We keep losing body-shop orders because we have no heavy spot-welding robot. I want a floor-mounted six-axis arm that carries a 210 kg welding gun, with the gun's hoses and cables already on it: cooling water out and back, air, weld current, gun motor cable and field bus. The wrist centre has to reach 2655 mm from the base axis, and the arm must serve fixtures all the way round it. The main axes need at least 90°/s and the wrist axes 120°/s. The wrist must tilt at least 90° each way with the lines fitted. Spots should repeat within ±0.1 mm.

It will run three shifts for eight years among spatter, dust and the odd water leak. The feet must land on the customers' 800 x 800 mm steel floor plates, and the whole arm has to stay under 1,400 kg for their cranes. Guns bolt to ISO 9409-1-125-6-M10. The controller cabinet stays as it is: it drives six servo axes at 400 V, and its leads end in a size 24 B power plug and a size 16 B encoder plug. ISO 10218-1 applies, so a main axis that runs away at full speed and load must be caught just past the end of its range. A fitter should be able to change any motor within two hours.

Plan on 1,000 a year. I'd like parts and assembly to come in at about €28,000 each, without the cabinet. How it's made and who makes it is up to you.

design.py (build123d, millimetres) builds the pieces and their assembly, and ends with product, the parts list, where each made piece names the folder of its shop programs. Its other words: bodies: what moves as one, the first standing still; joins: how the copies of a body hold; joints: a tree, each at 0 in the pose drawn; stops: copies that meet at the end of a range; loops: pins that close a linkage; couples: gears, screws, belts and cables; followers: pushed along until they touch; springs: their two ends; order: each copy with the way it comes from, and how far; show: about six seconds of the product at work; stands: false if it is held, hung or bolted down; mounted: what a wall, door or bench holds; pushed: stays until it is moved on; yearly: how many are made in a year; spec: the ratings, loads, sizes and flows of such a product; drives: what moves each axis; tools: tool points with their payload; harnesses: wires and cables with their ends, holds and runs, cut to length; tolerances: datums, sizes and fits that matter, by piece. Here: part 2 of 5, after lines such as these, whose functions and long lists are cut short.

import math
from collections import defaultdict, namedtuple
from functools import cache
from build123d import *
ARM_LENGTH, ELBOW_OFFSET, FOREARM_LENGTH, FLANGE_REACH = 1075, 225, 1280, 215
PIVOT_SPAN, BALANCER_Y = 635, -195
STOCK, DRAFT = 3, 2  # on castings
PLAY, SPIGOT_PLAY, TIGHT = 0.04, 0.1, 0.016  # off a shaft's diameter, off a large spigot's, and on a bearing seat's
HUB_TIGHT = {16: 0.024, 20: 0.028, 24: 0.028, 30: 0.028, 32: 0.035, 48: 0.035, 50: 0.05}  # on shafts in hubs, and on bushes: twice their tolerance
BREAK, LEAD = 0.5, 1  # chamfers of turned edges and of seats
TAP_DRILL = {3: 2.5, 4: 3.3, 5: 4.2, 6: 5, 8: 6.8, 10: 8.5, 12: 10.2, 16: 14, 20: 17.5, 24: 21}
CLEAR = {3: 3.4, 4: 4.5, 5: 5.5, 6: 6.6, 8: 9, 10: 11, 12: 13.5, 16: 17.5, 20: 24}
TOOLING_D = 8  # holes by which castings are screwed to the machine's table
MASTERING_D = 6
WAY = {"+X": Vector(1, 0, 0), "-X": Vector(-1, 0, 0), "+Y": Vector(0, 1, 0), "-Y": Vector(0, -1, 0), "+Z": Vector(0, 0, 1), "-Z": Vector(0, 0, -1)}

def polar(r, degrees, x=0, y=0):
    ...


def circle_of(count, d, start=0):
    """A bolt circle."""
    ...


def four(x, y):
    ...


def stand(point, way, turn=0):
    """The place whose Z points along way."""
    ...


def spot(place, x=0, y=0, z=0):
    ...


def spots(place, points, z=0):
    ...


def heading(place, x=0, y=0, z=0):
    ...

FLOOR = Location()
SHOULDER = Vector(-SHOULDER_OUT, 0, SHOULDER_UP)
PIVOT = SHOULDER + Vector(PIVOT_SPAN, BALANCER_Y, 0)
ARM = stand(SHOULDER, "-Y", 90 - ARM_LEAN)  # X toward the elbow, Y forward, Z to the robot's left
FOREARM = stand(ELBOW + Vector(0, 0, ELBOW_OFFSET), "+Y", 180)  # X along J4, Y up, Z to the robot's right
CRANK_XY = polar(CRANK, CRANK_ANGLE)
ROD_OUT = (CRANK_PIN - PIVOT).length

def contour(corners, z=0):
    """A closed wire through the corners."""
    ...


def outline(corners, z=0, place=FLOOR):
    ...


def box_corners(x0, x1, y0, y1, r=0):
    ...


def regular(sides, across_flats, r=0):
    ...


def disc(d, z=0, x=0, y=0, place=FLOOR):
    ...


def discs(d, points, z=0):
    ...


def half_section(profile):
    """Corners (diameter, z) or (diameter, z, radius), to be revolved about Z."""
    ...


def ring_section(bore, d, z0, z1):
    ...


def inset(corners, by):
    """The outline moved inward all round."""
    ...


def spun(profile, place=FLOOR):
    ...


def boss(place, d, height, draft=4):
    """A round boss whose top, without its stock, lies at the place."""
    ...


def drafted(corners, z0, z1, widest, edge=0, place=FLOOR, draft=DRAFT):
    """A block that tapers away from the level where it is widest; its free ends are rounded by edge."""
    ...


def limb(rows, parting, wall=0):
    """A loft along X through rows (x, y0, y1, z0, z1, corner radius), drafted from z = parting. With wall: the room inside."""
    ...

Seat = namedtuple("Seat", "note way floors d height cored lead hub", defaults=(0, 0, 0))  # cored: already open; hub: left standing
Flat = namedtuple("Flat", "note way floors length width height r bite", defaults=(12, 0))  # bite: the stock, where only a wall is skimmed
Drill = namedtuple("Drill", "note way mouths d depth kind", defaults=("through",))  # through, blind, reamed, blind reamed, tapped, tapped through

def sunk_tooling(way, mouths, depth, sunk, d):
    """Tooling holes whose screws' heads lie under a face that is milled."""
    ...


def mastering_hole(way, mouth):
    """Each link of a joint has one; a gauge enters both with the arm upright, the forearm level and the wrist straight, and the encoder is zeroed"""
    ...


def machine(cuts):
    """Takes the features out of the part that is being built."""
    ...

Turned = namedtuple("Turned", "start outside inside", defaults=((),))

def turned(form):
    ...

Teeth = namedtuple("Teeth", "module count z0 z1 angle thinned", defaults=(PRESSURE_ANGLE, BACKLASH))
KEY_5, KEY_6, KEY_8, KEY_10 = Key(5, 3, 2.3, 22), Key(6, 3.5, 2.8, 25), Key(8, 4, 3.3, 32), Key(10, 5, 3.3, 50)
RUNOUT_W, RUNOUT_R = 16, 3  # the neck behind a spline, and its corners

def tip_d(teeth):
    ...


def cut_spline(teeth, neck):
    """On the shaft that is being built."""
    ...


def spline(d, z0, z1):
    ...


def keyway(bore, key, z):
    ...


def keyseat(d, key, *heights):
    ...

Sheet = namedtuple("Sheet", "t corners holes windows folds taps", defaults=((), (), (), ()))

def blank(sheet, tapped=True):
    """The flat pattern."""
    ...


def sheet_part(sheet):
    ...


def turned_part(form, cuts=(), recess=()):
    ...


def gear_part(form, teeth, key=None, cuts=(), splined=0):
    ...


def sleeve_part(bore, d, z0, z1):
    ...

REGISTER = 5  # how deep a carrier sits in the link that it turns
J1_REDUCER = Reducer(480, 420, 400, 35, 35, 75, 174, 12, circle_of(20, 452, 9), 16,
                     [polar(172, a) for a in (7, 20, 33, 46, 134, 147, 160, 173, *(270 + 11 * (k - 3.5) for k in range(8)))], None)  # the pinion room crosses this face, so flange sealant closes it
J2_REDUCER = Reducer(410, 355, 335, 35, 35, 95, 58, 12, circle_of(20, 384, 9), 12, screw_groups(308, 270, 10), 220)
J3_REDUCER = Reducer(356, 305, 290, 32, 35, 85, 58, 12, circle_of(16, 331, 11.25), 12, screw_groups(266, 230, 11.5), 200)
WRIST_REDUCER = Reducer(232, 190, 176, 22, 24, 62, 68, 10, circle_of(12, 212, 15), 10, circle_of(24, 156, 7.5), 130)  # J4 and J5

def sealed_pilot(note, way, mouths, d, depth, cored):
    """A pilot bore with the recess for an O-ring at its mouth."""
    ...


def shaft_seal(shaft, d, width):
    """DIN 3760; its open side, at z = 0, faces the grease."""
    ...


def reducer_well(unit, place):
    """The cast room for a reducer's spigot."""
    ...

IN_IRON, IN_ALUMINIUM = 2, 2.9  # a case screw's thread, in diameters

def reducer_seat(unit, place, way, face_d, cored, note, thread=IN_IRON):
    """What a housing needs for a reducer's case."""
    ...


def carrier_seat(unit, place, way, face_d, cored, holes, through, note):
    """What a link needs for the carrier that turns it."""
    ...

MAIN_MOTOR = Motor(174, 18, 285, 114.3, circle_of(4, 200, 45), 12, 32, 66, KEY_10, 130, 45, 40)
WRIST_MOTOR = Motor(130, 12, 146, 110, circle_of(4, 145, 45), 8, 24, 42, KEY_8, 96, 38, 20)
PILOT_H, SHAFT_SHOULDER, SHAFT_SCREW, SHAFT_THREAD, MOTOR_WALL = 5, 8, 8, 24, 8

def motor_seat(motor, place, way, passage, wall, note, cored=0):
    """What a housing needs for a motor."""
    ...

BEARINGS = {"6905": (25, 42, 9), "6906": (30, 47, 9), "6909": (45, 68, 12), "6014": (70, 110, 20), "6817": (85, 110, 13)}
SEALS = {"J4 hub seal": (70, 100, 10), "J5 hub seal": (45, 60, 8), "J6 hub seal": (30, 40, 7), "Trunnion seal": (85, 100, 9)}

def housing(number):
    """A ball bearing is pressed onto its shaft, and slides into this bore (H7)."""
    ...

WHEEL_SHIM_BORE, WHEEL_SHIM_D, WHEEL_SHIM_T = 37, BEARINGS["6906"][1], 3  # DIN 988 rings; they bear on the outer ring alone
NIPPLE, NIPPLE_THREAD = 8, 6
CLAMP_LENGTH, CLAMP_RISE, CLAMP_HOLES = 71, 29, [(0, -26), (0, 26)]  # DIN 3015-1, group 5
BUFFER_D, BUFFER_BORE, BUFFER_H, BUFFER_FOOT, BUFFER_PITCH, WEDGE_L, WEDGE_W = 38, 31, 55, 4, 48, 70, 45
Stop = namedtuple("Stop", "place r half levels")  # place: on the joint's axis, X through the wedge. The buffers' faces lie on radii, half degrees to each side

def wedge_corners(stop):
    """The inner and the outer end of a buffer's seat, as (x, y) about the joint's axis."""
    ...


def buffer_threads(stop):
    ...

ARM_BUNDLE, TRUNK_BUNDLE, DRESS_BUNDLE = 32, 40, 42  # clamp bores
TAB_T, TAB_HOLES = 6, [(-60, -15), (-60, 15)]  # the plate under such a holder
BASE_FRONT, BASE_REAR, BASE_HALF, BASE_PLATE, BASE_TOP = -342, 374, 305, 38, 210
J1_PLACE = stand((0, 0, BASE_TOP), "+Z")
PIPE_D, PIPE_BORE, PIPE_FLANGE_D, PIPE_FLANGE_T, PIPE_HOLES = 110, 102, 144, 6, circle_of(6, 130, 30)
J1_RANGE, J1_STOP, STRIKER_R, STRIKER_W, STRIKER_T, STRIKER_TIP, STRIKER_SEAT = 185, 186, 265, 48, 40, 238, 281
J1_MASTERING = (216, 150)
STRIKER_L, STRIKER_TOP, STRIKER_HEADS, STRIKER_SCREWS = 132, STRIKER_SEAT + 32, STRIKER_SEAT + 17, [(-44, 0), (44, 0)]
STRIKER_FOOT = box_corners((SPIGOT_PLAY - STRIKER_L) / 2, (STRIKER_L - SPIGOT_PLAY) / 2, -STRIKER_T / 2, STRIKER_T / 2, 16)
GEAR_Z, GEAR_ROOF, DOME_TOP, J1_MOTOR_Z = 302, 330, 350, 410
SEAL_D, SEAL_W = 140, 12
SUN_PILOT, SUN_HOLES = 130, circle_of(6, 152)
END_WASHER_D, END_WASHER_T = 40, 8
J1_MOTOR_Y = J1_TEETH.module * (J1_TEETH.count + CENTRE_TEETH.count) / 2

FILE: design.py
def make_pipe_seal():
    return shaft_seal(PIPE_D, SEAL_D, SEAL_W)


def make_j1_sun():
    top = GEAR_Z - BASE_TOP
    with BuildPart() as part:
        revolve(turned(Turned(-30, [(J1_REDUCER.bore - 0.1, top), (SUN_PILOT - PLAY, top + 8)], [(PIPE_D + 6, top + 8)])), Axis.Z)
        extrude(discs(8, SUN_HOLES, top), -16, mode=Mode.SUBTRACT)
    return part.part


# ================================================================ turret
TABLE_D, TABLE_UNDER, TABLE_TOP = 590, 281, 316
CHEEK_D, CHEEK_FACE, SPINE_NEAR, SPINE_FAR, SPINE_TOP = 424, -75, -44, -14, 764
MOTOR_SETBACK = 70  # from a main reducer's flange to its motor's
BRACKET_OUT, BRACKET_IN, PIVOT_BOSS_D, PIVOT_HALF_SPAN, PIVOT_GRIP = -398, -372, 104, 205, 54
PIN_D, PIN_JOURNAL, PIN_FLANGE_D, PIN_HOLES = 50, 40, 92, circle_of(4, 72, 45)
HORN_FRONT, HORN_REAR, HORN_TIP, HORN_SIDES = 207, 27, 283, (15, 104)  # the J2 stops: their faces' angles, their reach, and from and to across the turret
SIDE_VIEW = stand((0, 0, 0), "-Y")  # x and z as they are; its Z is -y
J2_PLACE = stand(SHOULDER + Vector(0, CHEEK_FACE, 0), "-Y", 112)
J1_MOTOR = stand((0, J1_MOTOR_Y, J1_MOTOR_Z), "-Z")
J2_MOTOR = stand(SHOULDER + Vector(0, CHEEK_FACE + MOTOR_SETBACK, 0), "-Y")
PIVOT_PINS = {way: stand(PIVOT + WAY[way] * PIVOT_HALF_SPAN, way) for way in ("-Y", "+Y")}
SIDE_PAD_Y, SIDE_HOLES_Z, SIDE_HOLES_X = -409, 388, (-111, -86, -61, 165, 190, 215)  # for fork pockets
SIDE_TAB = stand((-67, SIDE_PAD_Y, 531), "-Y", 180)
REAR_TAB = stand((283, SPINE_FAR + 50, 578), "+Y", 35)
SPINE_CLAMP_Z = 752  # over the J1 motor, and a metre of cable from the base's clamps
SPINE_CLAMPS = {bore: stand((x, SPINE_FAR + 6, SPINE_CLAMP_Z), "+Y", -90) for bore, x in ((TRUNK_BUNDLE, -42), (DRESS_BUNDLE, 48))}
# The closed box on which the J2 cheek stands, behind the spine. Rows (z, front x, far y)
LEG_ROWS, LEG_REAR, LEG_WALL = [(TABLE_UNDER + 1, -246, 156), (372, -332, 168), (462, -340, 140), (540, -468, 100), (574, -470, 84)], -202, 14
LEG_WINDOW = stand((-262, 150, 420), "+Y")
STRIKER_PLACE = Pos(0, -STRIKER_R, 0)
STRIKER_PAD = [(-98, -198, 12), (-98, -272, 12), (-54, -288, 30), (54, -288, 30), (98, -272, 12), (98, -198, 12)]  # within the table's rim
TABLE_CLAMP = stand((-150, SIDE_PAD_Y, 476), "+Y", 192)  # behind a plate that stands out from the pivot bracket
CLAMP_PLATE_SCREWS = [(-54, 461), (-28, 461)]
CLAMP_PLATE = Sheet(TAB_T, [(-174, 438, 10), (-12, 438, 10), (-12, 482, 10), (-100, 482, 8), (-120, 514, 8), (-174, 514, 10)], [(CLEAR[8], CLAMP_PLATE_SCREWS)],
                    taps=[(6, [(p.X, p.Z) for p in spots(TABLE_CLAMP, CLAMP_HOLES)])])
CLAMP_PAD = SIDE_VIEW * Pos(sum(x for x, _ in CLAMP_PLATE_SCREWS) / 2, CLAMP_PLATE_SCREWS[0][1], -SIDE_PAD_Y)
TURRET_WAYS = [stand((-70, -85, DOME_TOP), "+Z"), stand(SHOULDER + Vector(0, SPINE_FAR, 135), "+Y")]
TURRET_TOOLING = [Drill("tooling holes", "+Z", spots(FLOOR, [polar(250, a) for a in (45, 135, 225, 330)], TABLE_TOP), TOOLING_D, 24),
                  Drill("tooling holes", "+Y", [(x, SPINE_FAR, z) for x, z in ((-70, 690), (190, 735), (60, 690), (-92, 510), (130, 680), (-140, 480))], TOOLING_D, SPINE_FAR - SPINE_NEAR)]
TURRET_CUTS = [
    *carrier_seat(J1_REDUCER, J1_PLACE, "-Z", 446, 240, J1_REDUCER.out_holes, 32, "J1"),
    Seat("seal seat", "-Z", [(0, 0, GEAR_ROOF + SEAL_W)], SEAL_D, SEAL_W, 100, LEAD),
    Seat("pipe passage", "-Z", [(0, 0, DOME_TOP + 1)], PIPE_D + 8, DOME_TOP - GEAR_ROOF, 100),
    Flat("striker pocket", "-Z", [spot(STRIKER_PLACE, z=STRIKER_TOP)], STRIKER_L, STRIKER_T + 1, STRIKER_TOP - STRIKER_SEAT + 1, STRIKER_FOOT[0][2]),
    Drill("striker screws", "-Z", spots(STRIKER_PLACE, STRIKER_SCREWS, STRIKER_TOP), 16, 29, "tapped"),
    mastering_hole("-X", SHOULDER + Vector(-CHEEK_D / 2, CHEEK_FACE + 16, 0)),
    Drill("mastering hole", "+Z", [(*J1_MASTERING, TABLE_TOP)], MASTERING_D, 18, "reamed"),
    *motor_seat(MAIN_MOTOR, J1_MOTOR, "+Z", 74, 76, "J1", 60),
    Seat("pinion room", "-Z", [spot(J1_MOTOR, z=75)], 78, 52, 60),
    *[Seat("spot faces", "+Z", [Vector(x, y, TABLE_TOP - 1) for x, y in J1_REDUCER.out_holes if side * y > 0], 28, 3) for side in (1, -1)],
    Drill("grease way", "+Z", [spot(TURRET_WAYS[0])], NIPPLE, DOME_TOP - GEAR_ROOF, "tapped through"),
    *reducer_seat(J2_REDUCER, J2_PLACE, "-Y", CHEEK_D + 6, 330, "J2"),
    *motor_seat(MAIN_MOTOR, J2_MOTOR, "+Y", 64, MOTOR_SETBACK - J2_REDUCER.spigot, "J2"),
    Drill("grease way", "+Y", [spot(TURRET_WAYS[1])], NIPPLE, 24, "tapped through"),
    *[cut for way, place in PIVOT_PINS.items() for cut in (
        Seat("pivot face", way, [spot(place)], PIVOT_BOSS_D + 4, STOCK + 1),
        Seat("pivot bore", way, [spot(place, z=-PIVOT_GRIP - 1)], PIN_D, PIVOT_GRIP + 1, 0, LEAD),
        Drill("pin screws", way, spots(place, PIN_HOLES), 8, 18, "tapped"))],
    Flat("fork pocket pads", "-Y", [(x, SIDE_PAD_Y, SIDE_HOLES_Z) for x in (-80, 195)], 110, 60, STOCK + 1),
    Seat("clamp plate's pad", "-Y", [spot(CLAMP_PAD)], 56, STOCK + 1),
    Drill("clamp plate's screws", "-Y", spots(SIDE_VIEW, CLAMP_PLATE_SCREWS, -SIDE_PAD_Y), 8, 16, "tapped"),
    Drill("fork pocket screws", "-Y", [(x, SIDE_PAD_Y, SIDE_HOLES_Z) for x in SIDE_HOLES_X], 12, 20, "tapped"),
    *[cut for way, place in (("-Y", SIDE_TAB), ("+Y", REAR_TAB)) for cut in (
        Seat("holder pad", way, [spot(place, TAB_HOLES[0][0])], 62, STOCK + 1),
        Drill("holder screws", way, spots(place, TAB_HOLES), 8, 20, "tapped"))],
    Seat("clamp pads", "+Y", [spot(place) for place in SPINE_CLAMPS.values()], 92, STOCK + 1),
    Drill("clamp screws", "+Y", [p for place in SPINE_CLAMPS.values() for p in spots(place, CLAMP_HOLES)], 6, 15, "tapped")]


def horn(face, side):
    """A stop whose face lies on a radius of J2."""
    return [(*polar(r, face + side * a, SHOULDER.X, SHOULDER.Z), edge) for r, a, edge in ((186, 0, 8), (HORN_TIP, 0, 7), (HORN_TIP - 2, 4, 7), (190, 30, 8))]


def leg(wall=0):
    """With wall: the room inside."""
    near, ends = SPINE_FAR if wall else SPINE_NEAR + 8, (2.5 * wall, 0, wall / 2, wall / 2, -wall)
    sections = [contour(box_corners(x + wall, LEG_REAR - wall, near, y - wall, 20 - wall), z + end) for (z, x, y), end in zip(LEG_ROWS, ends)]
    return Solid.make_loft(sections, ruled=True)


@cache
def turret_skin():
    spine = [(-338, 560, 20), (-334, 350, 40), (-268, 300, 10), (268, 300, 10), (275, 480, 80), (PIVOT.X + 64, PIVOT.Z + 22, 44), (215, SPINE_TOP, 120), (-200, SPINE_TOP, 20)]
    bracket = [(-146, 357, 10), (254, 357, 12), (254, 450, 80), (PIVOT.X + 84, PIVOT.Z + 96, 44), (-12, 562, 60)]
    cradle = [(-205, 302), (-280, 302, 20), (-390, 360), (-390, 396), (-376, 396), (-362, 378, 20), (-275, 332, 40), (-205, 312)]
    cheek = CHEEK_FACE - SPINE_FAR
    with BuildPart() as part:
        # the table, and its dome over the centre gear
        revolve(half_section([(0, TABLE_UNDER - 4), (434, TABLE_UNDER - 4), (442, TABLE_TOP - 18, 6), (548, TABLE_TOP - 18, 6), (552, TABLE_UNDER), (TABLE_D, TABLE_UNDER, 3),
                              (TABLE_D - 3, TABLE_TOP, 20), (304, TABLE_TOP, 4), (296, DOME_TOP, 18), (0, DOME_TOP)]), Axis.Z)
        # the spine from the J2 cheek to the inner pivot, with its cable windows
        middle = -(SPINE_NEAR + SPINE_FAR) / 2
        windows = [Solid.extrude(outline(w, 0, SIDE_VIEW), (0, -60, 0)) for w in (box_corners(-72, 72, 300, 480, 50), box_corners(-205, -110, 345, 450, 36))]
        add(drafted(spine, -SPINE_FAR, -SPINE_NEAR, middle, 7, SIDE_VIEW).cut(*windows))
        add(spun([(0, cheek), (CHEEK_D - 4, cheek, 22), (CHEEK_D, STOCK), (0, STOCK)], J2_PLACE))
        for face, side in ((HORN_FRONT, 1), (HORN_REAR, -1)):
            add(drafted(horn(face, side), *HORN_SIDES, 29, 3, SIDE_VIEW, 1).cut(spun([(0, 0), (CHEEK_D + 8, 0, 3), (CHEEK_D + 12, 55), (0, 55)], J2_PLACE)))
        add(leg())
        add(drafted([(-24, 562, 4), (88, 562, 4), (10, 775, 30), (-24, 800, 4)], -436, -416, -426, 4, Location(Plane.YZ)))  # a rib beside the J2 motor
        # buttresses
        add(drafted([(-165, 302, 10), (-20, 302, 10), (-20, 570, 10), (-62, 570, 10), (-66, 440, 60)], -238, -212, -225, 7, Location(Plane.YZ)))
        add(drafted([(-40, 302, 10), (140, 302, 10), (-30, 520, 10)], 214, 238, 226, 7, Location(Plane.YZ)))
        # the cradle under the balancer, and the outer pivot bracket
        extrude(outline(cradle, -120, Location(Plane.YZ)), 300, dir=WAY["+X"])
        add(drafted(bracket, -BRACKET_IN, -BRACKET_OUT, -(BRACKET_IN + BRACKET_OUT) / 2, 6, SIDE_VIEW))
        for x in (-56, 150):
            add(drafted([(-192, 304, 6), (-280, 304, 10), (-386, 362, 10), (-386, 470, 6), (-320, 385, 60)], x, x + 22, x + 11, 5, Location(Plane.YZ)))
        for place in PIVOT_PINS.values():
            add(spun([(0, -PIVOT_GRIP), (PIVOT_BOSS_D - 4, -PIVOT_GRIP, 4), (PIVOT_BOSS_D, -20), (PIVOT_BOSS_D - 3, STOCK), (0, STOCK)], place))
        # pads
        half = MAIN_MOTOR.side / 2 - 3
        add(drafted(box_corners(-half, half, -half, half, 16), -STOCK, 32, 32, place=J1_MOTOR))
        add(spun([(0, 20), (124, 20), (132, 105), (0, 105)], J1_MOTOR))
        add(drafted(box_corners(-half, half, -half, half, 16), -STOCK, 12, 12, place=J2_MOTOR))
        for x0, x1 in ((-124, -45), (150, 240)):
            add(drafted(box_corners(x0, x1, SIDE_HOLES_Z - 17, SIDE_HOLES_Z + 17, 12), 362, STOCK - SIDE_PAD_Y, 385, place=SIDE_VIEW))
        add([boss(SIDE_TAB * Pos(TAB_HOLES[0][0], 0, 0), 52, 20), boss(REAR_TAB * Pos(TAB_HOLES[0][0], 0, 0), 50, 60, 2)])
        add(drafted(box_corners(-24, 24, -12, 12, 10), -20, STOCK, -20, place=CLAMP_PAD))
        add([boss(place, 86, 10) for place in SPINE_CLAMPS.values()])
        add(drafted(STRIKER_PAD, STRIKER_SEAT + 1, TABLE_TOP + 18, TABLE_TOP - 17))
        add([boss(STRIKER_PLACE * Pos(x, y, STRIKER_TOP + 43), 40, 40) for x, y in STRIKER_SCREWS])
        add(reducer_well(J2_REDUCER, J2_PLACE), mode=Mode.SUBTRACT)
    return part.part


@cache
def turret_rooms():
    """Two cores with their prints: for the centre gear and its pinion, and in the leg."""
    gears = spun([(0, 240), (260, 240), (256, GEAR_ROOF, 3), (PIPE_D, GEAR_ROOF), (PIPE_D - 2, DOME_TOP + 20), (0, DOME_TOP + 20)])
    return [gears.fuse(spun([(0, -20), (64, -20), (68, 140), (0, 140)], J1_MOTOR)),
            leg(LEG_WALL).fuse(spun([(0, -40), (66, -40), (58, 230), (0, 230)], LEG_WINDOW))]


def make_turret():
    with BuildPart() as part:
        add(turret_skin())
        add(turret_rooms(), mode=Mode.SUBTRACT)
        machine(TURRET_TOOLING + TURRET_CUTS)
    return part.part


DRAW_BOLT_SEAT = 12


def input_gear(unit):
    """Comes with the J2 or J3 reducer, bored for the motor's shaft."""
    start, deep = SHAFT_SHOULDER - MOTOR_SETBACK, MAIN_MOTOR.shaft_end - SHAFT_SHOULDER + 2
    with BuildPart() as part:
        revolve(turned(Turned(start, [(unit.bore - 0.1, unit.height - 10)])), Axis.Z)
        extrude([disc(MAIN_MOTOR.shaft, start), keyway(MAIN_MOTOR.shaft, MAIN_MOTOR.key, start)], deep, mode=Mode.SUBTRACT)
        extrude(disc(CLEAR[SHAFT_SCREW], start), DRAW_BOLT_SEAT - start, mode=Mode.SUBTRACT)
        extrude(disc(15, DRAW_BOLT_SEAT), unit.height, mode=Mode.SUBTRACT)
    return part.part


def make_clamp_plate():
    return sheet_part(CLAMP_PLATE)


# ================================================================ forearm (in the frame FOREARM)
TUBE_ROWS = [(-110, -112, 108, -104, 104, 62), (80, -116, 110, -106, 106, 62), (220, -120, 118, -108, 108, 64), (620, -121, 119, -108, 108, 68),
             (800, -121, 119, -111, 111, 84), (900, -121, 120, -119, 119, 110), (954, -121, 120, -120, 120, 112)]
HAUNCH_ROWS = [(108, -330, 20, -136, 30, 36), (200, -248, 20, -128, 52, 40), (313, -178, 20, -118, 68, 44), (401, -151, 20, -111, 74, 48),
               (514, -132, 20, -100, 76, 52), (680, -116, 20, -80, 70, 54)]
HAUNCH_CORE_ROWS = [(124, -296, -20, -72, 17, 16), (200, -230, -20, -72, 34, 22), (313, -160, -20, -72, 50, 28), (430, -124, -20, -72, 54, 30)]
FOREARM_WALL = 13
NOSE, GEAR_FACE, GEAR_FLANGE, MOTOR_PLATE_T, ELBOW_FACE, ELBOW_BOSS_D = 951, -142, -102, 20, -150, 362
J3_PLACE = stand((0, -ELBOW_OFFSET, ELBOW_FACE), "-Z", -90)
J3_MOTOR = stand((0, -ELBOW_OFFSET, ELBOW_FACE + MOTOR_SETBACK), "-Z", 180)
J4_PLACE = stand((NOSE, 0, 0), "+X")
NOSE_WELL, NOSE_WALL, J4_SEAL_D, J4_SEAL_W = NOSE - 26, 18, 90, 10  # the wall that keeps J4's grease out of the hollow arm
NOSE_WAY = stand((NOSE_WELL + 1, 0, 121.5), "+Z")
# the three spur pairs behind the elbow: where each wheel's teeth begin, and where its motor sits round J4
WHEEL_W, PINION_COUNT, WRIST_MODULE = 16, 30, 2
WHEEL_COUNT = {4: 81, 5: 76, 6: 71}  # stepped, so that each pinion passes clear of the wheels before its own
WHEEL_X = {4: -92, 5: -114, 6: -136}
MOTOR_ANGLE, MOTOR_TURN = {4: 22, 5: 270, 6: 158}, {4: -90, 5: 180, 6: -90}
MOTOR_YZ = {axis: polar(WRIST_MODULE * (WHEEL_COUNT[axis] + PINION_COUNT) / 2, a) for axis, a in MOTOR_ANGLE.items()}
MOTOR_FACE = GEAR_FACE - MOTOR_PLATE_T
PINION_FLOOR = {axis: x + WHEEL_W + END_WASHER_T + 12 for axis, x in WHEEL_X.items()}
GEAR_ROOM_D, PINION_ROOM_D, GEAR_ROOM_FLOOR, BULKHEAD_SEAT, BULKHEAD_SEAL, BULKHEAD = 172, 74, -62, -36, -24, -20
GEAR_CASE = [(170, 120, 22), (-170, 120, 22), (-170, -30, 22), (-106, -76, 30), (-90, -178, 16), (74, -178, 22), (170, -120, 30)]
PLATE_SCREWS = [(150, -48), (150, -112), (86, -152), (-78, -140), (-86, -88), (-132, -38), (-16, 98), (16, 98)]
PLATE_DOWELS = [(120, -132), (-90, -48)]
GEAR_WAYS = [stand((-124, y, GEAR_CASE[0][1]), "+Z") for y in (-45, 45)]  # in the case's far side: grease goes into the wheel room low, and comes out high
CABLE_HOLE_YZ, CABLE_HOLE_D = (120, -88), 50
RAIL_BOSS_X, RAIL_BOSS_Y, LOW_BOSS_X, LOW_BOSS_Y, BOSS_Z = (206, -12), 165, (348, 447), 128, 60
SIDE_PANEL = [(350, 46, 30), (-72, 36, 30), (-72, -110, 30), (190, -130, 30), (290, -50, 60)]
SIDE_Z, SIDE_HOLES = -140, [(182, -62), (206, -95)]
PAD_Z, SIDE_BOSS, SIDE_BLOCK, BLOCK_HOLES = -148, (243, -58), box_corners(-64, 22, -18, 36, 8), [(1, 14), (-44, 14)]
HAUNCH_FACET = [(540, -104, 6), (440, -22, 24), (210, -130, 6), (306, -166, 24)]
CASE_HOLE = (-116, 104, -163)  # in the side of the gear case's flange
ELBOW_STOP = Stop(stand((0, -ELBOW_OFFSET, 0), "+Z", 65), 221, 22, [-205])
ELBOW_LUG_TIP = ELBOW_STOP.levels[0] - WEDGE_W / 2
ELBOW_WEDGE = [(x, side * y, 4) for side in (1, -1) for x, y in wedge_corners(ELBOW_STOP)[::side]]
CLAMP_SHELF = stand((160, 30, -180), "+Y") * Rot(-30, 0, 0)  # it slopes, so that the cable leaves toward the elbow
FOREARM_CLAMP = CLAMP_SHELF * Rot(0, 0, -125)
ELBOW_WAYS = [stand((*polar(124, a, 0, -ELBOW_OFFSET), ELBOW_FACE + 58), "+Z") for a in (190, 255, 290)]
FOREARM_TOOLING = [Drill("grease ways", "+Z", [spot(place) for place in ELBOW_WAYS], NIPPLE, 28, "tapped through"),
                   *sunk_tooling("-X", [(GEAR_FACE - STOCK, y, z) for y, z in ((-152, 96), (152, 96), (62, -158))], 44, 12, 22)]

FOREARM_CUTS = [
    Seat("room for the J3 flange", "-Z", [spot(J3_PLACE, z=STOCK)], ELBOW_BOSS_D + 4, 28, 320),
    *reducer_seat(J3_REDUCER, J3_PLACE, "-Z", ELBOW_BOSS_D + 4, 280, "J3", IN_ALUMINIUM),
    Drill("side holes", "-Z", [*spots(FLOOR, SIDE_HOLES, SIDE_Z), *spots(FLOOR, [SIDE_BOSS, *BLOCK_HOLES], PAD_Z), CASE_HOLE], 10, 15, "tapped"),
    *buffer_threads(ELBOW_STOP),
    mastering_hole("-X", (-ELBOW_BOSS_D / 2, -ELBOW_OFFSET, ELBOW_FACE + 16)),
    *motor_seat(MAIN_MOTOR, J3_MOTOR, "+Z", 64, MOTOR_SETBACK - J3_REDUCER.spigot, "J3"),
    *reducer_seat(WRIST_REDUCER, J4_PLACE, "+X", 260, 150, "J4", IN_ALUMINIUM),
    mastering_hole("+Y", (NOSE - 12, TUBE_ROWS[-1][2], 0)),
    Seat("J4 seal seat", "+X", [(NOSE_WELL - J4_SEAL_W, 0, 0)], J4_SEAL_D, J4_SEAL_W, 76, LEAD),
    Drill("grease plug", "+Z", [spot(NOSE_WAY)], NIPPLE, 12, "tapped"),
    Drill("grease way", "+Z", [spot(NOSE_WAY)], 5, 48, "blind"),
    Drill("grease plugs", "+Z", [spot(place) for place in GEAR_WAYS], NIPPLE, 12, "tapped"),
    Drill("grease ways", "+Z", [spot(place) for place in GEAR_WAYS], 6, 50),
    Flat("gear case face", "-X", [(GEAR_FACE, 0, 21)], 352, 210, STOCK + 1),
    Flat("gear case face", "-X", [(GEAR_FACE, 33, -124)], 286, 120, STOCK + 1),
    Seat("wheel room", "-X", [(GEAR_ROOM_FLOOR, 0, 0)], GEAR_ROOM_D, GEAR_ROOM_FLOOR - GEAR_FACE, 150),
    Seat("wheel room floor", "-X", [(GEAR_ROOM_FLOOR, 0, 0)], 142, STOCK + 1, 80),
    *[Seat(f"J{axis} pinion room", "-X", [(x, *MOTOR_YZ[axis])], PINION_ROOM_D, x - GEAR_FACE, 62) for axis, x in PINION_FLOOR.items()],
    Seat("bearing seat", "-X", [(BULKHEAD_SEAT, 0, 0)], housing("6014"), BULKHEAD_SEAT - GEAR_ROOM_FLOOR, 80, LEAD),
    Seat("seal seat", "-X", [(BULKHEAD_SEAL, 0, 0)], SEALS["J4 hub seal"][1], BULKHEAD_SEAL - BULKHEAD_SEAT, 80, BREAK),
    Drill("motor plate screws", "-X", [(GEAR_FACE, y, z) for y, z in PLATE_SCREWS], 8, 19, "tapped"),
    Seat("cable hole", "-X", [(GEAR_FLANGE + 1, *CABLE_HOLE_YZ)], CABLE_HOLE_D, GEAR_FLANGE + 1 - GEAR_FACE),
    Seat("dowel holes", "-X", [(GEAR_FACE + 12, y, z) for y, z in PLATE_DOWELS], 10, 12, 0, BREAK),
    *[Flat("top pads", way, [(x, y + 15, -2 * WAY[way].Z) for xs, y in ((RAIL_BOSS_X, RAIL_BOSS_Y), (LOW_BOSS_X, LOW_BOSS_Y)) for x in xs], 72, 30, BOSS_Z + 20, bite=STOCK + 1) for way in ("-Z", "+Z")],
    Drill("top holes", "+Y", [(x, y, z) for xs, y in ((RAIL_BOSS_X, RAIL_BOSS_Y), (LOW_BOSS_X, LOW_BOSS_Y)) for x in xs for z in (-BOSS_Z, BOSS_Z)], 10, 18, "tapped"),
    Drill("clamp screws", tuple(heading(CLAMP_SHELF, z=1)), spots(FOREARM_CLAMP, CLAMP_HOLES), 6, 15, "tapped")]


@cache
def forearm_skin():
    with BuildPart() as part:
        add(limb(TUBE_ROWS, 0))
        add(limb(HAUNCH_ROWS, 0))
        add(drafted(SIDE_PANEL, SIDE_Z, -85, -85, 8, draft=8))
        add(drafted(HAUNCH_FACET, -122, -72, -72, draft=22))
        add([drafted(SIDE_BLOCK, PAD_Z, -100, -100, 2), boss(stand((*SIDE_BOSS, PAD_Z + STOCK), "-Z"), 36, 30)])
        extrude(outline(ELBOW_WEDGE, ELBOW_LUG_TIP, ELBOW_STOP.place), WEDGE_W + 10, dir=WAY["+Z"])
        add(drafted(inset(ELBOW_WEDGE, -9), ELBOW_LUG_TIP + WEDGE_W + 3, -110, -110, place=ELBOW_STOP.place, draft=6))
        add(spun([(0, -58), (ELBOW_BOSS_D - 4, -58, 20), (ELBOW_BOSS_D, STOCK), (0, STOCK)], J3_PLACE))
        half = MAIN_MOTOR.side / 2 - 3
        add(drafted(box_corners(-half, half, -half, half, 16), -STOCK, 17, 17, place=J3_MOTOR))
        add(drafted(GEAR_CASE, GEAR_FACE - STOCK, GEAR_FLANGE, GEAR_FACE - STOCK, 6, Location(Plane.YZ), 1))
        for axis, x in PINION_FLOOR.items():
            add(spun([(0, -120), (104, -120), (98, x + 8, 12), (0, x + 8)], stand((0, *MOTOR_YZ[axis]), "+X")))
        for xs, top in ((RAIL_BOSS_X, RAIL_BOSS_Y), (LOW_BOSS_X, LOW_BOSS_Y)):
            add([drafted(box_corners(x - 19, x + 19, 80, top + STOCK + 1, 8), -BOSS_Z - 16, BOSS_Z + 16, 0, 4) for x in xs])
        extrude(outline(box_corners(-42, 42, -96, 38, 20), 0, CLAMP_SHELF), -24)
        add(reducer_well(J3_REDUCER, J3_PLACE), mode=Mode.SUBTRACT)
    return part.part


def forearm_bore():
    gear_room, floor, neck = GEAR_ROOM_D - 2 * STOCK, GEAR_ROOM_FLOOR - STOCK, J4_SEAL_D - 2 * STOCK
    return spun([(0, -230), (gear_room, -230), (gear_room, floor), (92, floor), (92, 0), (neck, NOSE - 60), (neck, NOSE_WELL), (160, NOSE_WELL),
                 (160, NOSE + 120), (0, NOSE + 124)], stand((0, 0, 0), "+X"))


@cache
def forearm_room():
    """The core, with its prints at both ends."""
    with BuildPart() as part:
        add(limb(HAUNCH_CORE_ROWS, 0))
        add(limb(TUBE_ROWS, 0, FOREARM_WALL))
        split(bisect_by=Plane.YZ.offset(BULKHEAD))
        split(bisect_by=Plane.YZ.offset(NOSE_WELL - NOSE_WALL), keep=Keep.BOTTOM)
        extrude([outline(box_corners(x - 16, x + 16, 96, 130, 8), -100) for x in LOW_BOSS_X], 200, mode=Mode.SUBTRACT)
        add(forearm_bore())
        add(drafted([(x, y, 8) for x, y, _ in inset(ELBOW_WEDGE, 10)], ELBOW_LUG_TIP + 38, -80, -80, place=ELBOW_STOP.place))
        for axis, x in PINION_FLOOR.items():
            extrude(disc(PINION_ROOM_D - 2 * STOCK, GEAR_FACE - STOCK, *MOTOR_YZ[axis], Location(Plane.YZ)), x + 1 + STOCK - GEAR_FACE)
    return part.part


def make_forearm():
    with BuildPart() as part:
        add(forearm_skin())
        add(forearm_room(), mode=Mode.SUBTRACT)
        machine(FOREARM_TOOLING + FOREARM_CUTS)
    return part.part


# ================================================================ lower arm (in the frame ARM)
ARM_ROWS = [(-5, -185, 213, 186, 292, 18), (100, -166, 217, 182, 316, 26), (210, -100, 218, 177, 337, 34), (330, -66, 217, 172, 345, 38),
            (480, -55, 214, 182, 343, 38), (640, -54, 210, 207, 338, 36), (780, -72, 207, 230, 331, 32), (900, -118, 202, 240, 321, 26),
            (990, -143, 188, 243, 308, 22), (1075, -158, 160, 246, 296, 18)]
ARM_PARTING, ARM_WALL, HUB_FLOOR, HUB_RELIEF = 272, 12, 30, 184
Hub = namedtuple("Hub", "unit place d dish_d rim")  # rim: its height over the carrier's face
HUBS = {"J2": Hub(J2_REDUCER, ARM.inverse() * J2_PLACE, 404, 350, 130), "J3": Hub(J3_REDUCER, ARM.inverse() * FOREARM * J3_PLACE, 344, 304, 70)}
CRANK_FACE = stand((*CRANK_XY, 278), "+Z")
POST_ANGLE, POST_FOOT, POST_HALF, POST_LENGTH, POST_SCREWS, POST_DOWELS = 19, 25, 98, 151, four(17, 80), [(0, -30), (0, 30)]
SHOULDER_STOP = Stop(Pos(-254, 0, 0), 251, 21, [POST_LENGTH - BUFFER_D / 2 - 3 - k * BUFFER_PITCH for k in (1, 0)])  # in the post's frame
SHOULDER_POST = stand((0, 0, 165), "-Z", -POST_ANGLE) * SHOULDER_STOP.place.inverse()
ELBOW_LUGS = {125: 1, 182: -1}  # what the forearm's buffers meet: the angle of each face about J3, and the side on which its metal lies
CABLE_SLOTS = [box_corners(290, 440, -12, 52, 31), box_corners(630, 780, 104, 168, 31)]
CORE_HOLES, CORE_HOLE_D = [(380, 72), (750, 72)], 60
DRESS_PAD_Z, DRESS_SCREWS = 356, [(260, 155), (260, 100), (500, 155), (500, 100)]
LOWER_HOLDER_XY = (201, 68)
UPPER_TAB = stand((879, 62, DRESS_PAD_Z), "+Z", -12)
ARM_CLAMPS = [stand((215, -20, 344), "+Z", 12), stand((862, 149, 334), "+Z", -32)]
SPARE_BOSSES = [stand((759, -28, 335), "+Z"), stand((877, -49, 326), "+Z")]
HUB_PLUGS = [hub.place * Pos(x, y, hub.unit.height + HUB_FLOOR - 4) for hub in HUBS.values() for x, y in circle_of(3, 160, 60)]
ARM_TOOLING = [Drill("grease outlets", "+Z", [spot(place) for place in HUB_PLUGS], NIPPLE, 24, "tapped through")]
ARM_CUTS = [
    *[cut for name, hub in HUBS.items() for cut in (
        *carrier_seat(hub.unit, hub.place, "-Z", hub.d + 2, HUB_RELIEF, hub.unit.out_holes, HUB_FLOOR + STOCK, name),
        Seat(f"{name} screw face", "+Z", [spot(hub.place, z=hub.unit.height + HUB_FLOOR)], hub.dish_d - 16, STOCK + 2, HUB_RELIEF))],
    Flat("gate stub", "+Z", [(-HUBS["J2"].d / 2 - 13, 0, ARM_PARTING - 28)], 30, 90, 62),
    Seat("stop post face", "-Z", spots(SHOULDER_POST, [(2, y) for y in (-76, -26, 26, 76)]), 100, STOCK + 1),
    Drill("stop post screws", "-Z", spots(SHOULDER_POST, POST_SCREWS), 16, 29, "tapped"),
    Drill("stop post dowels", "-Z", spots(SHOULDER_POST, POST_DOWELS), 16, 20, "blind reamed"),
    mastering_hole("+Y", (0, HUBS["J2"].d / 2 - 3, 172)),
    mastering_hole("-Y", (ARM_LENGTH, 2 - HUBS["J3"].d / 2, 242)),
    Flat("room for the rod eye", "-Z", [spot(CRANK_FACE, z=-PIVOT_GRIP - 1)], 170, 90, 66),
    Seat("crank face", "+Z", [spot(CRANK_FACE)], PIN_FLANGE_D + 4, 30),
    Seat("crank bore", "+Z", [spot(CRANK_FACE, z=-PIVOT_GRIP - 1)], PIN_D, PIVOT_GRIP + 1, 0, LEAD),
    Drill("pin screws", "+Z", spots(CRANK_FACE, PIN_HOLES), 8, 18, "tapped"),
    Seat("dress pads", "+Z", spots(FLOOR, DRESS_SCREWS, DRESS_PAD_Z) + [spot(place) for place in SPARE_BOSSES], 36, STOCK + 1),
    Seat("holder pad", "+Z", [spot(UPPER_TAB, TAB_HOLES[0][0])], 60, STOCK + 1),
    Drill("dress screws", "+Z", spots(FLOOR, DRESS_SCREWS, DRESS_PAD_Z) + spots(UPPER_TAB, TAB_HOLES), 8, 19, "tapped"),
    Drill("spare holes", "+Z", [spot(place) for place in SPARE_BOSSES], 10, 15, "tapped"),
    Seat("clamp pads", "+Z", [spot(place) for place in ARM_CLAMPS], 78, STOCK + 1),
    Drill("clamp screws", "+Z", [p for place in ARM_CLAMPS for p in spots(place, CLAMP_HOLES)], 6, 15, "tapped")]


def elbow_lugs():
    """Two lugs, and the rib that ties them together."""
    inner, outer, tip = ELBOW_STOP.r - WEDGE_L / 2, ELBOW_STOP.r + WEDGE_L / 2 - 7, 184
    lugs = [(box_corners(inner, outer, *sorted((0, 46 * side)), 8), angle) for angle, side in ELBOW_LUGS.items()]
    rib = (box_corners(inner + 12, inner + 32, -70, 70, 6), sum(ELBOW_LUGS) / 2)
    return [drafted(corners, tip, ARM_PARTING, ARM_PARTING, 3, stand((ARM_LENGTH, 0, 0), "+Z", angle), 1.2) for corners, angle in (*lugs, rib)]


def arm_bosses():
    return [*(boss(stand((x, y, DRESS_PAD_Z), "+Z"), 30, 34) for x, y in DRESS_SCREWS), *(boss(place, 30, 30) for place in SPARE_BOSSES),
            boss(UPPER_TAB * Pos(TAB_HOLES[0][0], 0, 0), 52, 36), *(boss(place, 70, 28) for place in ARM_CLAMPS),
            drafted(box_corners(-39, 39, -POST_HALF - 4, POST_HALF + 4, 12), -46, STOCK, -46, place=SHOULDER_POST), *elbow_lugs()]


def hub_dish(hub):
    floor = hub.unit.height + HUB_FLOOR + STOCK
    return spun([(0, floor - 7), (HUB_RELIEF, floor - 7), (HUB_RELIEF + 14, floor), (hub.dish_d, floor, 8), (hub.dish_d + 24, floor + 170), (0, floor + 170)], hub.place)


@cache
def arm_skin():
    lug = [(-160, -100, 20), (CRANK_XY[0] - 10, CRANK_XY[1] - 84, 50), (125, -130, 20)]
    with BuildPart() as part:
        add(limb(ARM_ROWS, ARM_PARTING))
        for hub in HUBS.values():
            face, top, parting = hub.unit.height - REGISTER - STOCK, hub.unit.height + hub.rim, ARM_PARTING - spot(hub.place).Z
            add(spun([(0, face + 10), (HUB_RELIEF, face + 10), (HUB_RELIEF + 14, face), (hub.d - 8, face), (hub.d, parting), (hub.d - 3, top, 7), (0, top)], hub.place))
        add(drafted(lug, spot(CRANK_FACE).Z - PIVOT_GRIP, spot(CRANK_FACE).Z + STOCK, ARM_PARTING, 5))
        add(arm_bosses())
    return part.part


@cache
def arm_room():
    """The core between the hubs."""
    with BuildPart() as part:
        add(limb(ARM_ROWS, ARM_PARTING, ARM_WALL))
        split(bisect_by=Plane.YZ.offset(120))
        split(bisect_by=Plane.YZ.offset(965), keep=Keep.BOTTOM)
        extrude([disc(hub.d - 2, 100, spot(hub.place).X) for hub in HUBS.values()], 300, mode=Mode.SUBTRACT)
        add(arm_bosses(), mode=Mode.SUBTRACT)
        extrude(outline(box_corners(-8, 8, -80, 80, 6), 0, SHOULDER_POST), -190, mode=Mode.SUBTRACT)  # a web ties the stop's boss to the far wall
    return part.part


def arm_openings():
    """The cable slots on the outer side and the core holes on the inner side."""
    return [*(drafted(slot, 300, 385, 300) for slot in CABLE_SLOTS), *(boss(stand((x, y, 135), "-Z"), CORE_HOLE_D, 125, DRAFT) for x, y in CORE_HOLES)]


def make_lower_arm():
    with BuildPart() as part:
        add(arm_skin())
        add([hub_dish(hub) for hub in HUBS.values()], mode=Mode.SUBTRACT)
        add(arm_openings(), mode=Mode.SUBTRACT)
        add(arm_room(), mode=Mode.SUBTRACT)
        machine(ARM_TOOLING + ARM_CUTS)
    return part.part


POST_CUTS = [Flat("foot", "-Z", [(0, 0, 0)], 84, 2 * POST_HALF + 12, STOCK + 1),
             Drill("dowel holes", "-Z", spots(FLOOR, POST_DOWELS), 16, 22, "blind reamed"),
             Drill("screw holes", "-Z", spots(FLOOR, POST_SCREWS), CLEAR[16], POST_FOOT + STOCK + 1),
             Seat("spot faces", "+Z", spots(FLOOR, POST_SCREWS, POST_FOOT), 28, STOCK + 4)]


def post_casting():
    """A wedge that flares into its foot; it is drawn toward the joint's axis."""
    sections = []
    for (x, half), draft in zip(wedge_corners(SHOULDER_STOP), (1.5, 0)):
        top, end = POST_FOOT + STOCK + 1 - draft, POST_HALF - draft
        side = [(end, draft - STOCK - 0.5), (end, top, 4), (half, top, 17), (half, POST_LENGTH - draft, 3)]
        sections.append(contour(side + [(-y, *rest) for y, *rest in side[::-1]], spot(SHOULDER_STOP.place, x).X).moved(Location(Plane.YZ)))
    return Solid.make_loft(sections, ruled=True)


def make_stop_post():
    with BuildPart() as part:
        add(post_casting())
        machine(POST_CUTS + buffer_threads(SHOULDER_STOP))
    return part.part


# ================================================================ balancer (in the frame BALANCER)
BARREL_D, BARREL_BORE, BARREL_REAR, BARREL_FLOOR, BARREL_MOUTH = 280, 252, -176, -163, 215
CAP_FLATS, CAP_FLOOR, CAP_FRONT, TRUNNION_HALF = 290, 300, 320, 147
TIE_HOLES = circle_of(8, 284, 22.5)
BARREL_PAD = stand((0, BARREL_D / 2 + 3, BARREL_REAR + 46), "+Y")
ROD_D, ROD_THREAD, BUSH_D, BUSH_HOLES = 45, 24, 64, circle_of(4, 84, 45)
LID_D, LID_HOLES = 150, circle_of(4, 120, 45)
# Two nested springs with ground ends, wound to opposite hands, pull 12 to 26 kN. Their stress reaches 640 and 695 MPa (735 and 800 inside the coils),
# and 705 and 755 when solid, where EN 13906-1 allows hardened bar of these sizes about 830.
# They are 2.7 and 4 diameters long when free (5.2 would buckle), lie 6 from each other and from the barrel, and have 34 to spare, of which a J2 overrun takes 30.
SPRING_FITTED, SPRING_STEP, PILOT_PLAY = 250, 8, 2  # steps of the disc centre each spring by its bore, and pockets of the cap by its outside
Coil = namedtuple("Coil", "wire outer coils fitted free")
OUTER_SPRING, INNER_SPRING = Coil(24, 240, 7, SPRING_FITTED, 585), Coil(18, 180, 10, SPRING_FITTED, 640)
SPRING_STEPS = {"Outer spring": 0, "Inner spring": SPRING_STEP}
OUTER_SEAT = CAP_FLOOR - SPRING_STEP
DISC_FACE, DISC_T, DISC_HUB, DISC_NUT_SEAT = OUTER_SEAT - SPRING_FITTED, 12, 22, 2
EYE_D, EYE_W, EYE_NECK, PIVOT_BUSH_D, PIVOT_BUSH_W = 78, 44, 66, 50, 20
BARREL_TOOLING = [Drill("lid and jacking screws", "-Z", spots(FLOOR, LID_HOLES, BARREL_REAR), 8, BARREL_FLOOR - BARREL_REAR, "tapped through")]
BARREL_CUTS = [
    Seat("mouth face", "+Z", [(0, 0, BARREL_MOUTH)], 324, STOCK + 1, 240),
    Seat("register", "+Z", [(0, 0, BARREL_MOUTH - 6)], BARREL_BORE + 12, 6, 240, LEAD),
    Drill("tie screws", "+Z", spots(FLOOR, TIE_HOLES, BARREL_MOUTH), 12, 28, "tapped"),
    *[cut for way in ("+X", "-X") for cut in (
        Seat("trunnion face", way, [WAY[way] * TRUNNION_HALF], 92, STOCK + 2),
        Seat("trunnion bore", way, [WAY[way] * (TRUNNION_HALF - 28)], PIVOT_BUSH_D, 28, 0, LEAD))]]
CAP_NIPPLE = stand((0, CAP_FLATS / 2 - 1, CAP_FRONT - 10), "+Y")  # for the guide bush
CAP_HOLES = [Drill("tie screws", "+Z", spots(FLOOR, TIE_HOLES, CAP_FRONT), CLEAR[12], CAP_FRONT - BARREL_MOUTH),
             Drill("grease nipple", "+Y", [spot(CAP_NIPPLE)], NIPPLE, 10, "tapped"),
             Drill("grease way", "+Y", [spot(CAP_NIPPLE)], 6, 56, "blind"),
             Drill("grease way", "+Y", [spot(CAP_NIPPLE, z=-56)], 5, (CAP_FLATS - BUSH_D) / 2 - 56)]
CAP_TOOLING = [Drill("breathers", "+Z", spots(FLOOR, circle_of(4, 120, 45), CAP_FRONT + STOCK), TOOLING_D, CAP_FRONT - CAP_FLOOR + 2 * STOCK)]
POCKET_DEPTH, CAP_RELIEF_D = 14, 140
CAP_CUTS = [
    Seat("bush face", "+Z", [(0, 0, CAP_FRONT)], 104, STOCK + 1),
    Seat("spot faces", "+Z", spots(FLOOR, TIE_HOLES, CAP_FRONT), 30, STOCK + 1),
    Drill("bush screws", "+Z", spots(FLOOR, BUSH_HOLES, CAP_FRONT), 6, CAP_FRONT - CAP_FLOOR, "tapped through"),
    Seat("bush bore", "+Z", [(0, 0, CAP_FLOOR - STOCK - 1)], BUSH_D, CAP_FRONT - CAP_FLOOR + STOCK + 1, 0, LEAD),
    Seat("mouth face", "-Z", [(0, 0, BARREL_MOUTH)], 324, STOCK + 1, 240),
    Seat("register", "-Z", [(0, 0, BARREL_MOUTH + 6)], BARREL_BORE + 12, 6, 240, LEAD),
    Seat("outer spring's pocket", "-Z", [(0, 0, OUTER_SEAT)], OUTER_SPRING.outer + PILOT_PLAY, POCKET_DEPTH, INNER_SPRING.outer - 2 * STOCK),
    Seat("inner spring's pocket", "-Z", [(0, 0, CAP_FLOOR)], INNER_SPRING.outer + PILOT_PLAY, SPRING_STEP, CAP_RELIEF_D - 4)]
CENTRING_RING = Turned(-5.5, [(BARREL_BORE + 12 - SPIGOT_PLAY, 5.5)], [(BARREL_BORE, 5.5)])
WIPER_D, WIPER_W = 55, 7  # behind it lies a grease chamber
GUIDE_BUSH = Turned(-120, [(BUSH_D - PLAY, 0), (100, 8)], [(ROD_D, -16), (ROD_D + 4, 8 - WIPER_W), (WIPER_D, 8)])
GUIDE_BUSH_CUTS = [Drill("collar screws", "+Z", spots(FLOOR, BUSH_HOLES, 8), CLEAR[6], 8),
                   Drill("grease way", "+Y", [(0, BUSH_D / 2, spot(CAP_NIPPLE).Z - CAP_FRONT)], 5, 8)]
ROD_TIP_D, ROD_LOCK, ROD_LOCK_LENGTH, ROD_LOCK_X = 19, 6, 12, 32  # the eye is torqued against the rod's shoulder, and a set screw locks it on the plain tip
ROD = Turned(DISC_FACE + DISC_NUT_SEAT - 26, [(ROD_THREAD, DISC_FACE + DISC_HUB), (ROD_D - 1.5 * PLAY, ROD_OUT - EYE_NECK, 3), (ROD_THREAD, ROD_OUT - ROD_LOCK_X - 4),
                                              (ROD_TIP_D, ROD_OUT - ROD_LOCK_X + 5)])
SPRING_DISC = Turned(-DISC_T, [(OUTER_SPRING.outer - 2, 0, -3), *((coil.outer - 2 * coil.wire - PILOT_PLAY, z, 2) for coil, z in ((OUTER_SPRING, SPRING_STEP), (INNER_SPRING, DISC_HUB)))],
                     [(60, DISC_NUT_SEAT), (ROD_THREAD + 0.5, DISC_HUB)])
ROD_EYE = [(-EYE_D / 2, -EYE_D / 2, EYE_D / 2), (30, -EYE_D / 2, 40), (EYE_NECK, -25), (EYE_NECK, 25), (30, EYE_D / 2, 40), (-EYE_D / 2, EYE_D / 2, EYE_D / 2)]
ROD_EYE_CUTS = [Seat("eye", "+Z", [(0, 0, -EYE_W / 2 - 0.5)], PIVOT_BUSH_D, EYE_W + 0.5, 0, LEAD),
                Drill("set screw", "+Z", [(ROD_LOCK_X, 0, EYE_W / 2)], ROD_LOCK, (EYE_W - ROD_TIP_D) / 2, "tapped through"),
                Drill("rod thread", "+X", [(EYE_NECK - 7, 0, 0)], ROD_THREAD, EYE_NECK - 27, "tapped through"),
                Seat("thread relief", "+X", [(EYE_NECK - 7, 0, 0)], ROD_THREAD + 1, 7)]
BARREL_LID = Sheet(4, regular(4, LID_D, LID_D / 2), [(CLEAR[8], LID_HOLES)])
PIN_FLANGE_T = 10
PIN_SHOULDER = TRUNNION_HALF + 0.2 - PIVOT_HALF_SPAN
PIVOT_PIN = Turned(PIN_SHOULDER - PIVOT_BUSH_W, [(PIN_JOURNAL - PLAY, PIN_SHOULDER), (PIN_D - PLAY / 2, 0), (PIN_FLANGE_D, PIN_FLANGE_T)])
CRANK_SHOULDER = EYE_W / 2 + 0.5 - BALANCER_Y - spot(CRANK_FACE).Z
CRANK_PIN_FORM = Turned(CRANK_SHOULDER - EYE_W - 1, [(PIN_JOURNAL - PLAY, CRANK_SHOULDER), (PIN_D - PLAY / 2, 0), (PIN_FLANGE_D, PIN_FLANGE_T)])
PIN_SCREWS = Drill("flange screws", "+Z", spots(FLOOR, PIN_HOLES, PIN_FLANGE_T), CLEAR[8], PIN_FLANGE_T)
PIN_NIPPLE = Drill("grease nipple", "+Z", [(0, 0, PIN_FLANGE_T)], NIPPLE, 10, "tapped")
BUSH_GROOVE_W, BUSH_GROOVE_D = 3, PIN_JOURNAL + 2


def pin_cuts(outlet):
    return [PIN_SCREWS, PIN_NIPPLE, Drill("grease way", "+Z", PIN_NIPPLE.mouths, TAP_DRILL[NIPPLE], PIN_FLANGE_T - outlet + 2, "blind"),
            Drill("cross hole", "+Y", [(0, PIN_JOURNAL / 2, outlet)], BUSH_GROOVE_W, PIN_JOURNAL / 2 - 1)]


# Grease leaves a pivot pin into the groove round the middle of its bush, and the crank pin between its two bushes.
PIVOT_PIN_CUTS, CRANK_PIN_CUTS = pin_cuts(PIN_SHOULDER - PIVOT_BUSH_W / 2), pin_cuts(CRANK_SHOULDER - EYE_W / 2 - 0.5)


@cache
def barrel_skin():
    with BuildPart() as part:
        revolve(half_section([(0, BARREL_REAR), (BARREL_D - 34, BARREL_REAR, 12), (BARREL_D, BARREL_REAR + 42, 40), (BARREL_D, BARREL_MOUTH), (0, BARREL_MOUTH)]), Axis.Z)
        add(drafted(regular(8, CAP_FLATS, 24), BARREL_MOUTH - 44, BARREL_MOUTH + STOCK, BARREL_MOUTH + STOCK, 3, draft=1))
        add([boss(stand(WAY[way] * TRUNNION_HALF, way), 80, 24, 15) for way in ("+X", "-X")])
        add(boss(BARREL_PAD, 34, 20, 12))
    return part.part


def barrel_room():
    return spun([(0, BARREL_REAR - 60), (80, BARREL_REAR - 58), (80, BARREL_FLOOR), (BARREL_BORE - 12, BARREL_FLOOR, 8), (BARREL_BORE, BARREL_FLOOR + 20, 20),
                 (BARREL_BORE, BARREL_MOUTH + 80), (0, BARREL_MOUTH + 86)])


def make_balancer_barrel():
    with BuildPart() as part:
        add(barrel_skin())
        add(barrel_room(), mode=Mode.SUBTRACT)
        machine(BARREL_TOOLING + BARREL_CUTS)
    return part.part


def cap_skin():
    return drafted(regular(8, CAP_FLATS + 2, 24), BARREL_MOUTH - STOCK, CAP_FRONT + STOCK, BARREL_MOUTH - STOCK, 4, draft=1.2)


def cap_room():
    mouth, ledge = BARREL_MOUTH - STOCK, OUTER_SEAT - POCKET_DEPTH + 1
    outer, inner = (coil.outer + PILOT_PLAY - 2 * STOCK for coil in (OUTER_SPRING, INNER_SPRING))
    return spun([(0, mouth - 40), (BARREL_BORE, mouth - 40), (BARREL_BORE + 6, mouth), (BARREL_BORE, ledge - 6), (outer + 7, ledge), (outer + 1, ledge + 4),
                 (outer, OUTER_SEAT - STOCK), (inner + 1, OUTER_SEAT - STOCK), (inner, CAP_FLOOR - STOCK), (CAP_RELIEF_D + 2, CAP_FLOOR - STOCK),
                 (CAP_RELIEF_D, CAP_FLOOR + 2), (0, CAP_FLOOR + 2)])


def make_balancer_cap():
    with BuildPart() as part:
        add(cap_skin())
        add(cap_room(), mode=Mode.SUBTRACT)
        machine(CAP_TOOLING + CAP_CUTS + CAP_HOLES)
    return part.part


def make_centring_ring():
    return turned_part(CENTRING_RING)


def make_guide_bush():
    return turned_part(GUIDE_BUSH, GUIDE_BUSH_CUTS)


def make_balancer_rod():
    return turned_part(ROD)


def make_rod_wiper():
    return shaft_seal(ROD_D - 0.6, WIPER_D, WIPER_W)


def make_spring_disc():
    return turned_part(SPRING_DISC)


def make_rod_eye():
    with BuildPart() as part:
        extrude(outline(ROD_EYE, -EYE_W / 2), EYE_W)
        machine(ROD_EYE_CUTS)
    return part.part


def coil_part(coil):
    return sleeve_part(coil.outer - 2 * coil.wire, coil.outer, 0, coil.fitted)


def make_outer_spring():
    return coil_part(OUTER_SPRING)


def make_inner_spring():
    return coil_part(INNER_SPRING)


def make_barrel_lid():
    return sheet_part(BARREL_LID)


def make_pivot_bush():
    with BuildPart() as part:
        revolve(ring_section(PIN_JOURNAL, PIVOT_BUSH_D + HUB_TIGHT[PIVOT_BUSH_D], -PIVOT_BUSH_W, 0), Axis.Z)
        revolve(ring_section(PIN_JOURNAL - 1, BUSH_GROOVE_D, (-PIVOT_BUSH_W - BUSH_GROOVE_W) / 2, (BUSH_GROOVE_W - PIVOT_BUSH_W) / 2), Axis.Z, mode=Mode.SUBTRACT)
    return part.part


def make_pivot_pin():
    return turned_part(PIVOT_PIN, PIVOT_PIN_CUTS)


def make_crank_pin():
    return turned_part(CRANK_PIN_FORM, CRANK_PIN_CUTS)


ROD_NUT_H = 21.5


def make_rod_nut():
    with BuildPart() as part:
        extrude(outline(regular(6, 36)), ROD_NUT_H)
        extrude(disc(ROD_THREAD), ROD_NUT_H, mode=Mode.SUBTRACT)
    return part.part


# ================================================================ wrist drives in the forearm; each piece's Z is the forearm's X
MOTOR_PLATE = Sheet(MOTOR_PLATE_T, GEAR_CASE, [(72, MOTOR_YZ.values()), (CABLE_HOLE_D, [CABLE_HOLE_YZ])])  # z = 0 is the motors' side
MOTOR_PLATE_TOOLING = [Drill("plate screws", "+Z", spots(FLOOR, PLATE_SCREWS, MOTOR_PLATE_T), CLEAR[8], MOTOR_PLATE_T),
                       Drill("dowel holes", "+Z", spots(FLOOR, PLATE_DOWELS, MOTOR_PLATE_T), 10, MOTOR_PLATE_T, "reamed"),
                       Drill("motor screws", "-Z", [(y + a, z + b, 0) for y, z in MOTOR_YZ.values() for a, b in WRIST_MOTOR.holes], 8, MOTOR_PLATE_T, "tapped through")]
# With the forearm raised, the three shafts stand on the rear bearing. Its shim is picked to leave the wheels' four bearings 0.05 to 0.1 of end play, and drawn without it
REAR_SEAT = BEARINGS["6906"][2] + WHEEL_SHIM_T
MOTOR_PLATE_CUTS = [*sealed_pilot("motor pilot", "-Z", spots(FLOOR, MOTOR_YZ.values()), WRIST_MOTOR.pilot, PILOT_H + 1, 66),
                    Seat("bearing seat", "+Z", [(0, 0, MOTOR_PLATE_T - REAR_SEAT)], housing("6906"), REAR_SEAT, 0, BREAK)]
WHEEL_TEETH = {axis: Teeth(WRIST_MODULE, WHEEL_COUNT[axis], x, x + WHEEL_W) for axis, x in WHEEL_X.items()}
PINION_TEETH = {axis: Teeth(WRIST_MODULE, PINION_COUNT, x - 1 - MOTOR_FACE, x + WHEEL_W + 1 - MOTOR_FACE) for axis, x in WHEEL_X.items()}
PINIONS = {axis: Turned(SHAFT_SHOULDER, [(44, t.z0), (tip_d(t), t.z1)], [(WRIST_MOTOR.shaft, t.z1)]) for axis, t in PINION_TEETH.items()}
Shaft = namedtuple("Shaft", "d bore start end journal key splined")  # d over a journal, from stock 1 larger, into which a spline is cut
SHAFTS = {4: Shaft(48, 37, -58, 940, 42, KEY_6, False), 5: Shaft(30, 19, -93, FOREARM_LENGTH - 122, 40, KEY_6, True), 6: Shaft(16, 0, -151, FOREARM_LENGTH - 20, 58, KEY_5, True)}
J5_SPLINE, J6_SPLINE = SHAFTS[5].d + 1, SHAFTS[6].d + 1

KEY_INSET = 16  # from a shaft's end to the middle of its key
STEADY_X, STEADY_LENGTH = 555, 15  # halves the J6 shaft's span: it would whirl at 1800 rpm, and runs at 1470
STEADY_GROOVE = (STEADY_X - 0.1, STEADY_X + STEADY_LENGTH + 0.1)
WHEEL_D = {axis: tip_d(teeth) for axis, teeth in WHEEL_TEETH.items()}
# Each hub carries a bearing and, beyond it, runs in a seal that keeps the grease out of the hollow arm.
# The keyways pass under these seals, so they and the J4 sun's are filled with sealant as the hubs are pressed on
WHEELS = {4: Turned(-92, [(WHEEL_D[4], -76), (90, -64), (80, -56), (70 + TIGHT, -36), (70 - PLAY, -18, 3)],
                    [(housing("6909"), -80), (SEALS["J5 hub seal"][1], -70), (55, -58), (SHAFTS[4].d, -18)]),
          5: Turned(-114, [(WHEEL_D[5], -98), (51, -92), (45 + TIGHT, -80), (45 - PLAY, -60, 3)],
                    [(housing("6906"), -105), (SEALS["J6 hub seal"][1], -96), (36, -93), (SHAFTS[5].d, -60)]),
          6: Turned(-151, [(30 + TIGHT, -142), (35, -136), (WHEEL_D[6], -120), (35, -114), (30 + TIGHT, -105), (30 - PLAY, -95, 3)], [(SHAFTS[6].d, -95)])}


def make_motor_plate():
    with BuildPart() as part:
        extrude(blank(MOTOR_PLATE), MOTOR_PLATE_T, dir=WAY["+Z"])
        machine(MOTOR_PLATE_TOOLING + MOTOR_PLATE_CUTS)
    return part.part


def shaft_cuts(shaft):
    return [keyseat(shaft.d, shaft.key, shaft.start + KEY_INSET, *([] if shaft.splined else [shaft.end - KEY_INSET]))]


def front_spline(shaft):
    """Its teeth, and from and to of its neck, which peak torque twists with 160 MPa on J6."""
    neck = (shaft.end - shaft.journal, shaft.end - shaft.journal + RUNOUT_W)
    return spline(shaft.d + 1, neck[1] - RUNOUT_R, shaft.end), neck


def shaft_tip(shaft):
    """Corners (diameter, z) of the front end: a spline's chamfer, or a journal."""
    if shaft.splined:
        return [(shaft.d + 1, shaft.end - 2 * LEAD), (shaft.d + 0.2, shaft.end)]
    front, d = shaft.end - shaft.journal, shaft.d + HUB_TIGHT[shaft.d]
    return [(shaft.d + 1, front), (d, front), (d, shaft.end)]


def long_shaft(shaft, groove=None):
    """Pressed into its wheel at the rear; the splined front ends of J6 and then J5 slide into the coned mouths of the wrist's mitres."""
    rear, rear_d = shaft.start + shaft.journal, shaft.d + HUB_TIGHT[shaft.d]
    with BuildPart() as part:
        revolve(half_section([(shaft.bore, shaft.start), (rear_d, shaft.start), (rear_d, rear), (shaft.d + 1, rear), *shaft_tip(shaft), (shaft.bore, shaft.end)]), Axis.Z)
        if shaft.splined:
            cut_spline(*front_spline(shaft))
        if groove:
            revolve(ring_section(shaft.d, shaft.d + 2, *groove), Axis.Z, mode=Mode.SUBTRACT)
        machine(shaft_cuts(shaft))
    return part.part


PINION_KEYWAY = WRIST_MOTOR.key._replace(width=8.1)  # 8 D10, as the pinion is shrunk on


def make_j4_pinion():
    return gear_part(PINIONS[4], PINION_TEETH[4], PINION_KEYWAY)


def make_j5_pinion():
    return gear_part(PINIONS[5], PINION_TEETH[5], PINION_KEYWAY)


def make_j6_pinion():
    return gear_part(PINIONS[6], PINION_TEETH[6], PINION_KEYWAY)


def make_j4_wheel():
    return gear_part(WHEELS[4], WHEEL_TEETH[4], SHAFTS[4].key)


def make_j5_wheel():
    return gear_part(WHEELS[5], WHEEL_TEETH[5], SHAFTS[5].key)


def make_j6_wheel():
    return gear_part(WHEELS[6], WHEEL_TEETH[6], SHAFTS[6].key)


def make_j4_shaft():
    return long_shaft(SHAFTS[4])


def make_j5_shaft():
    return long_shaft(SHAFTS[5])
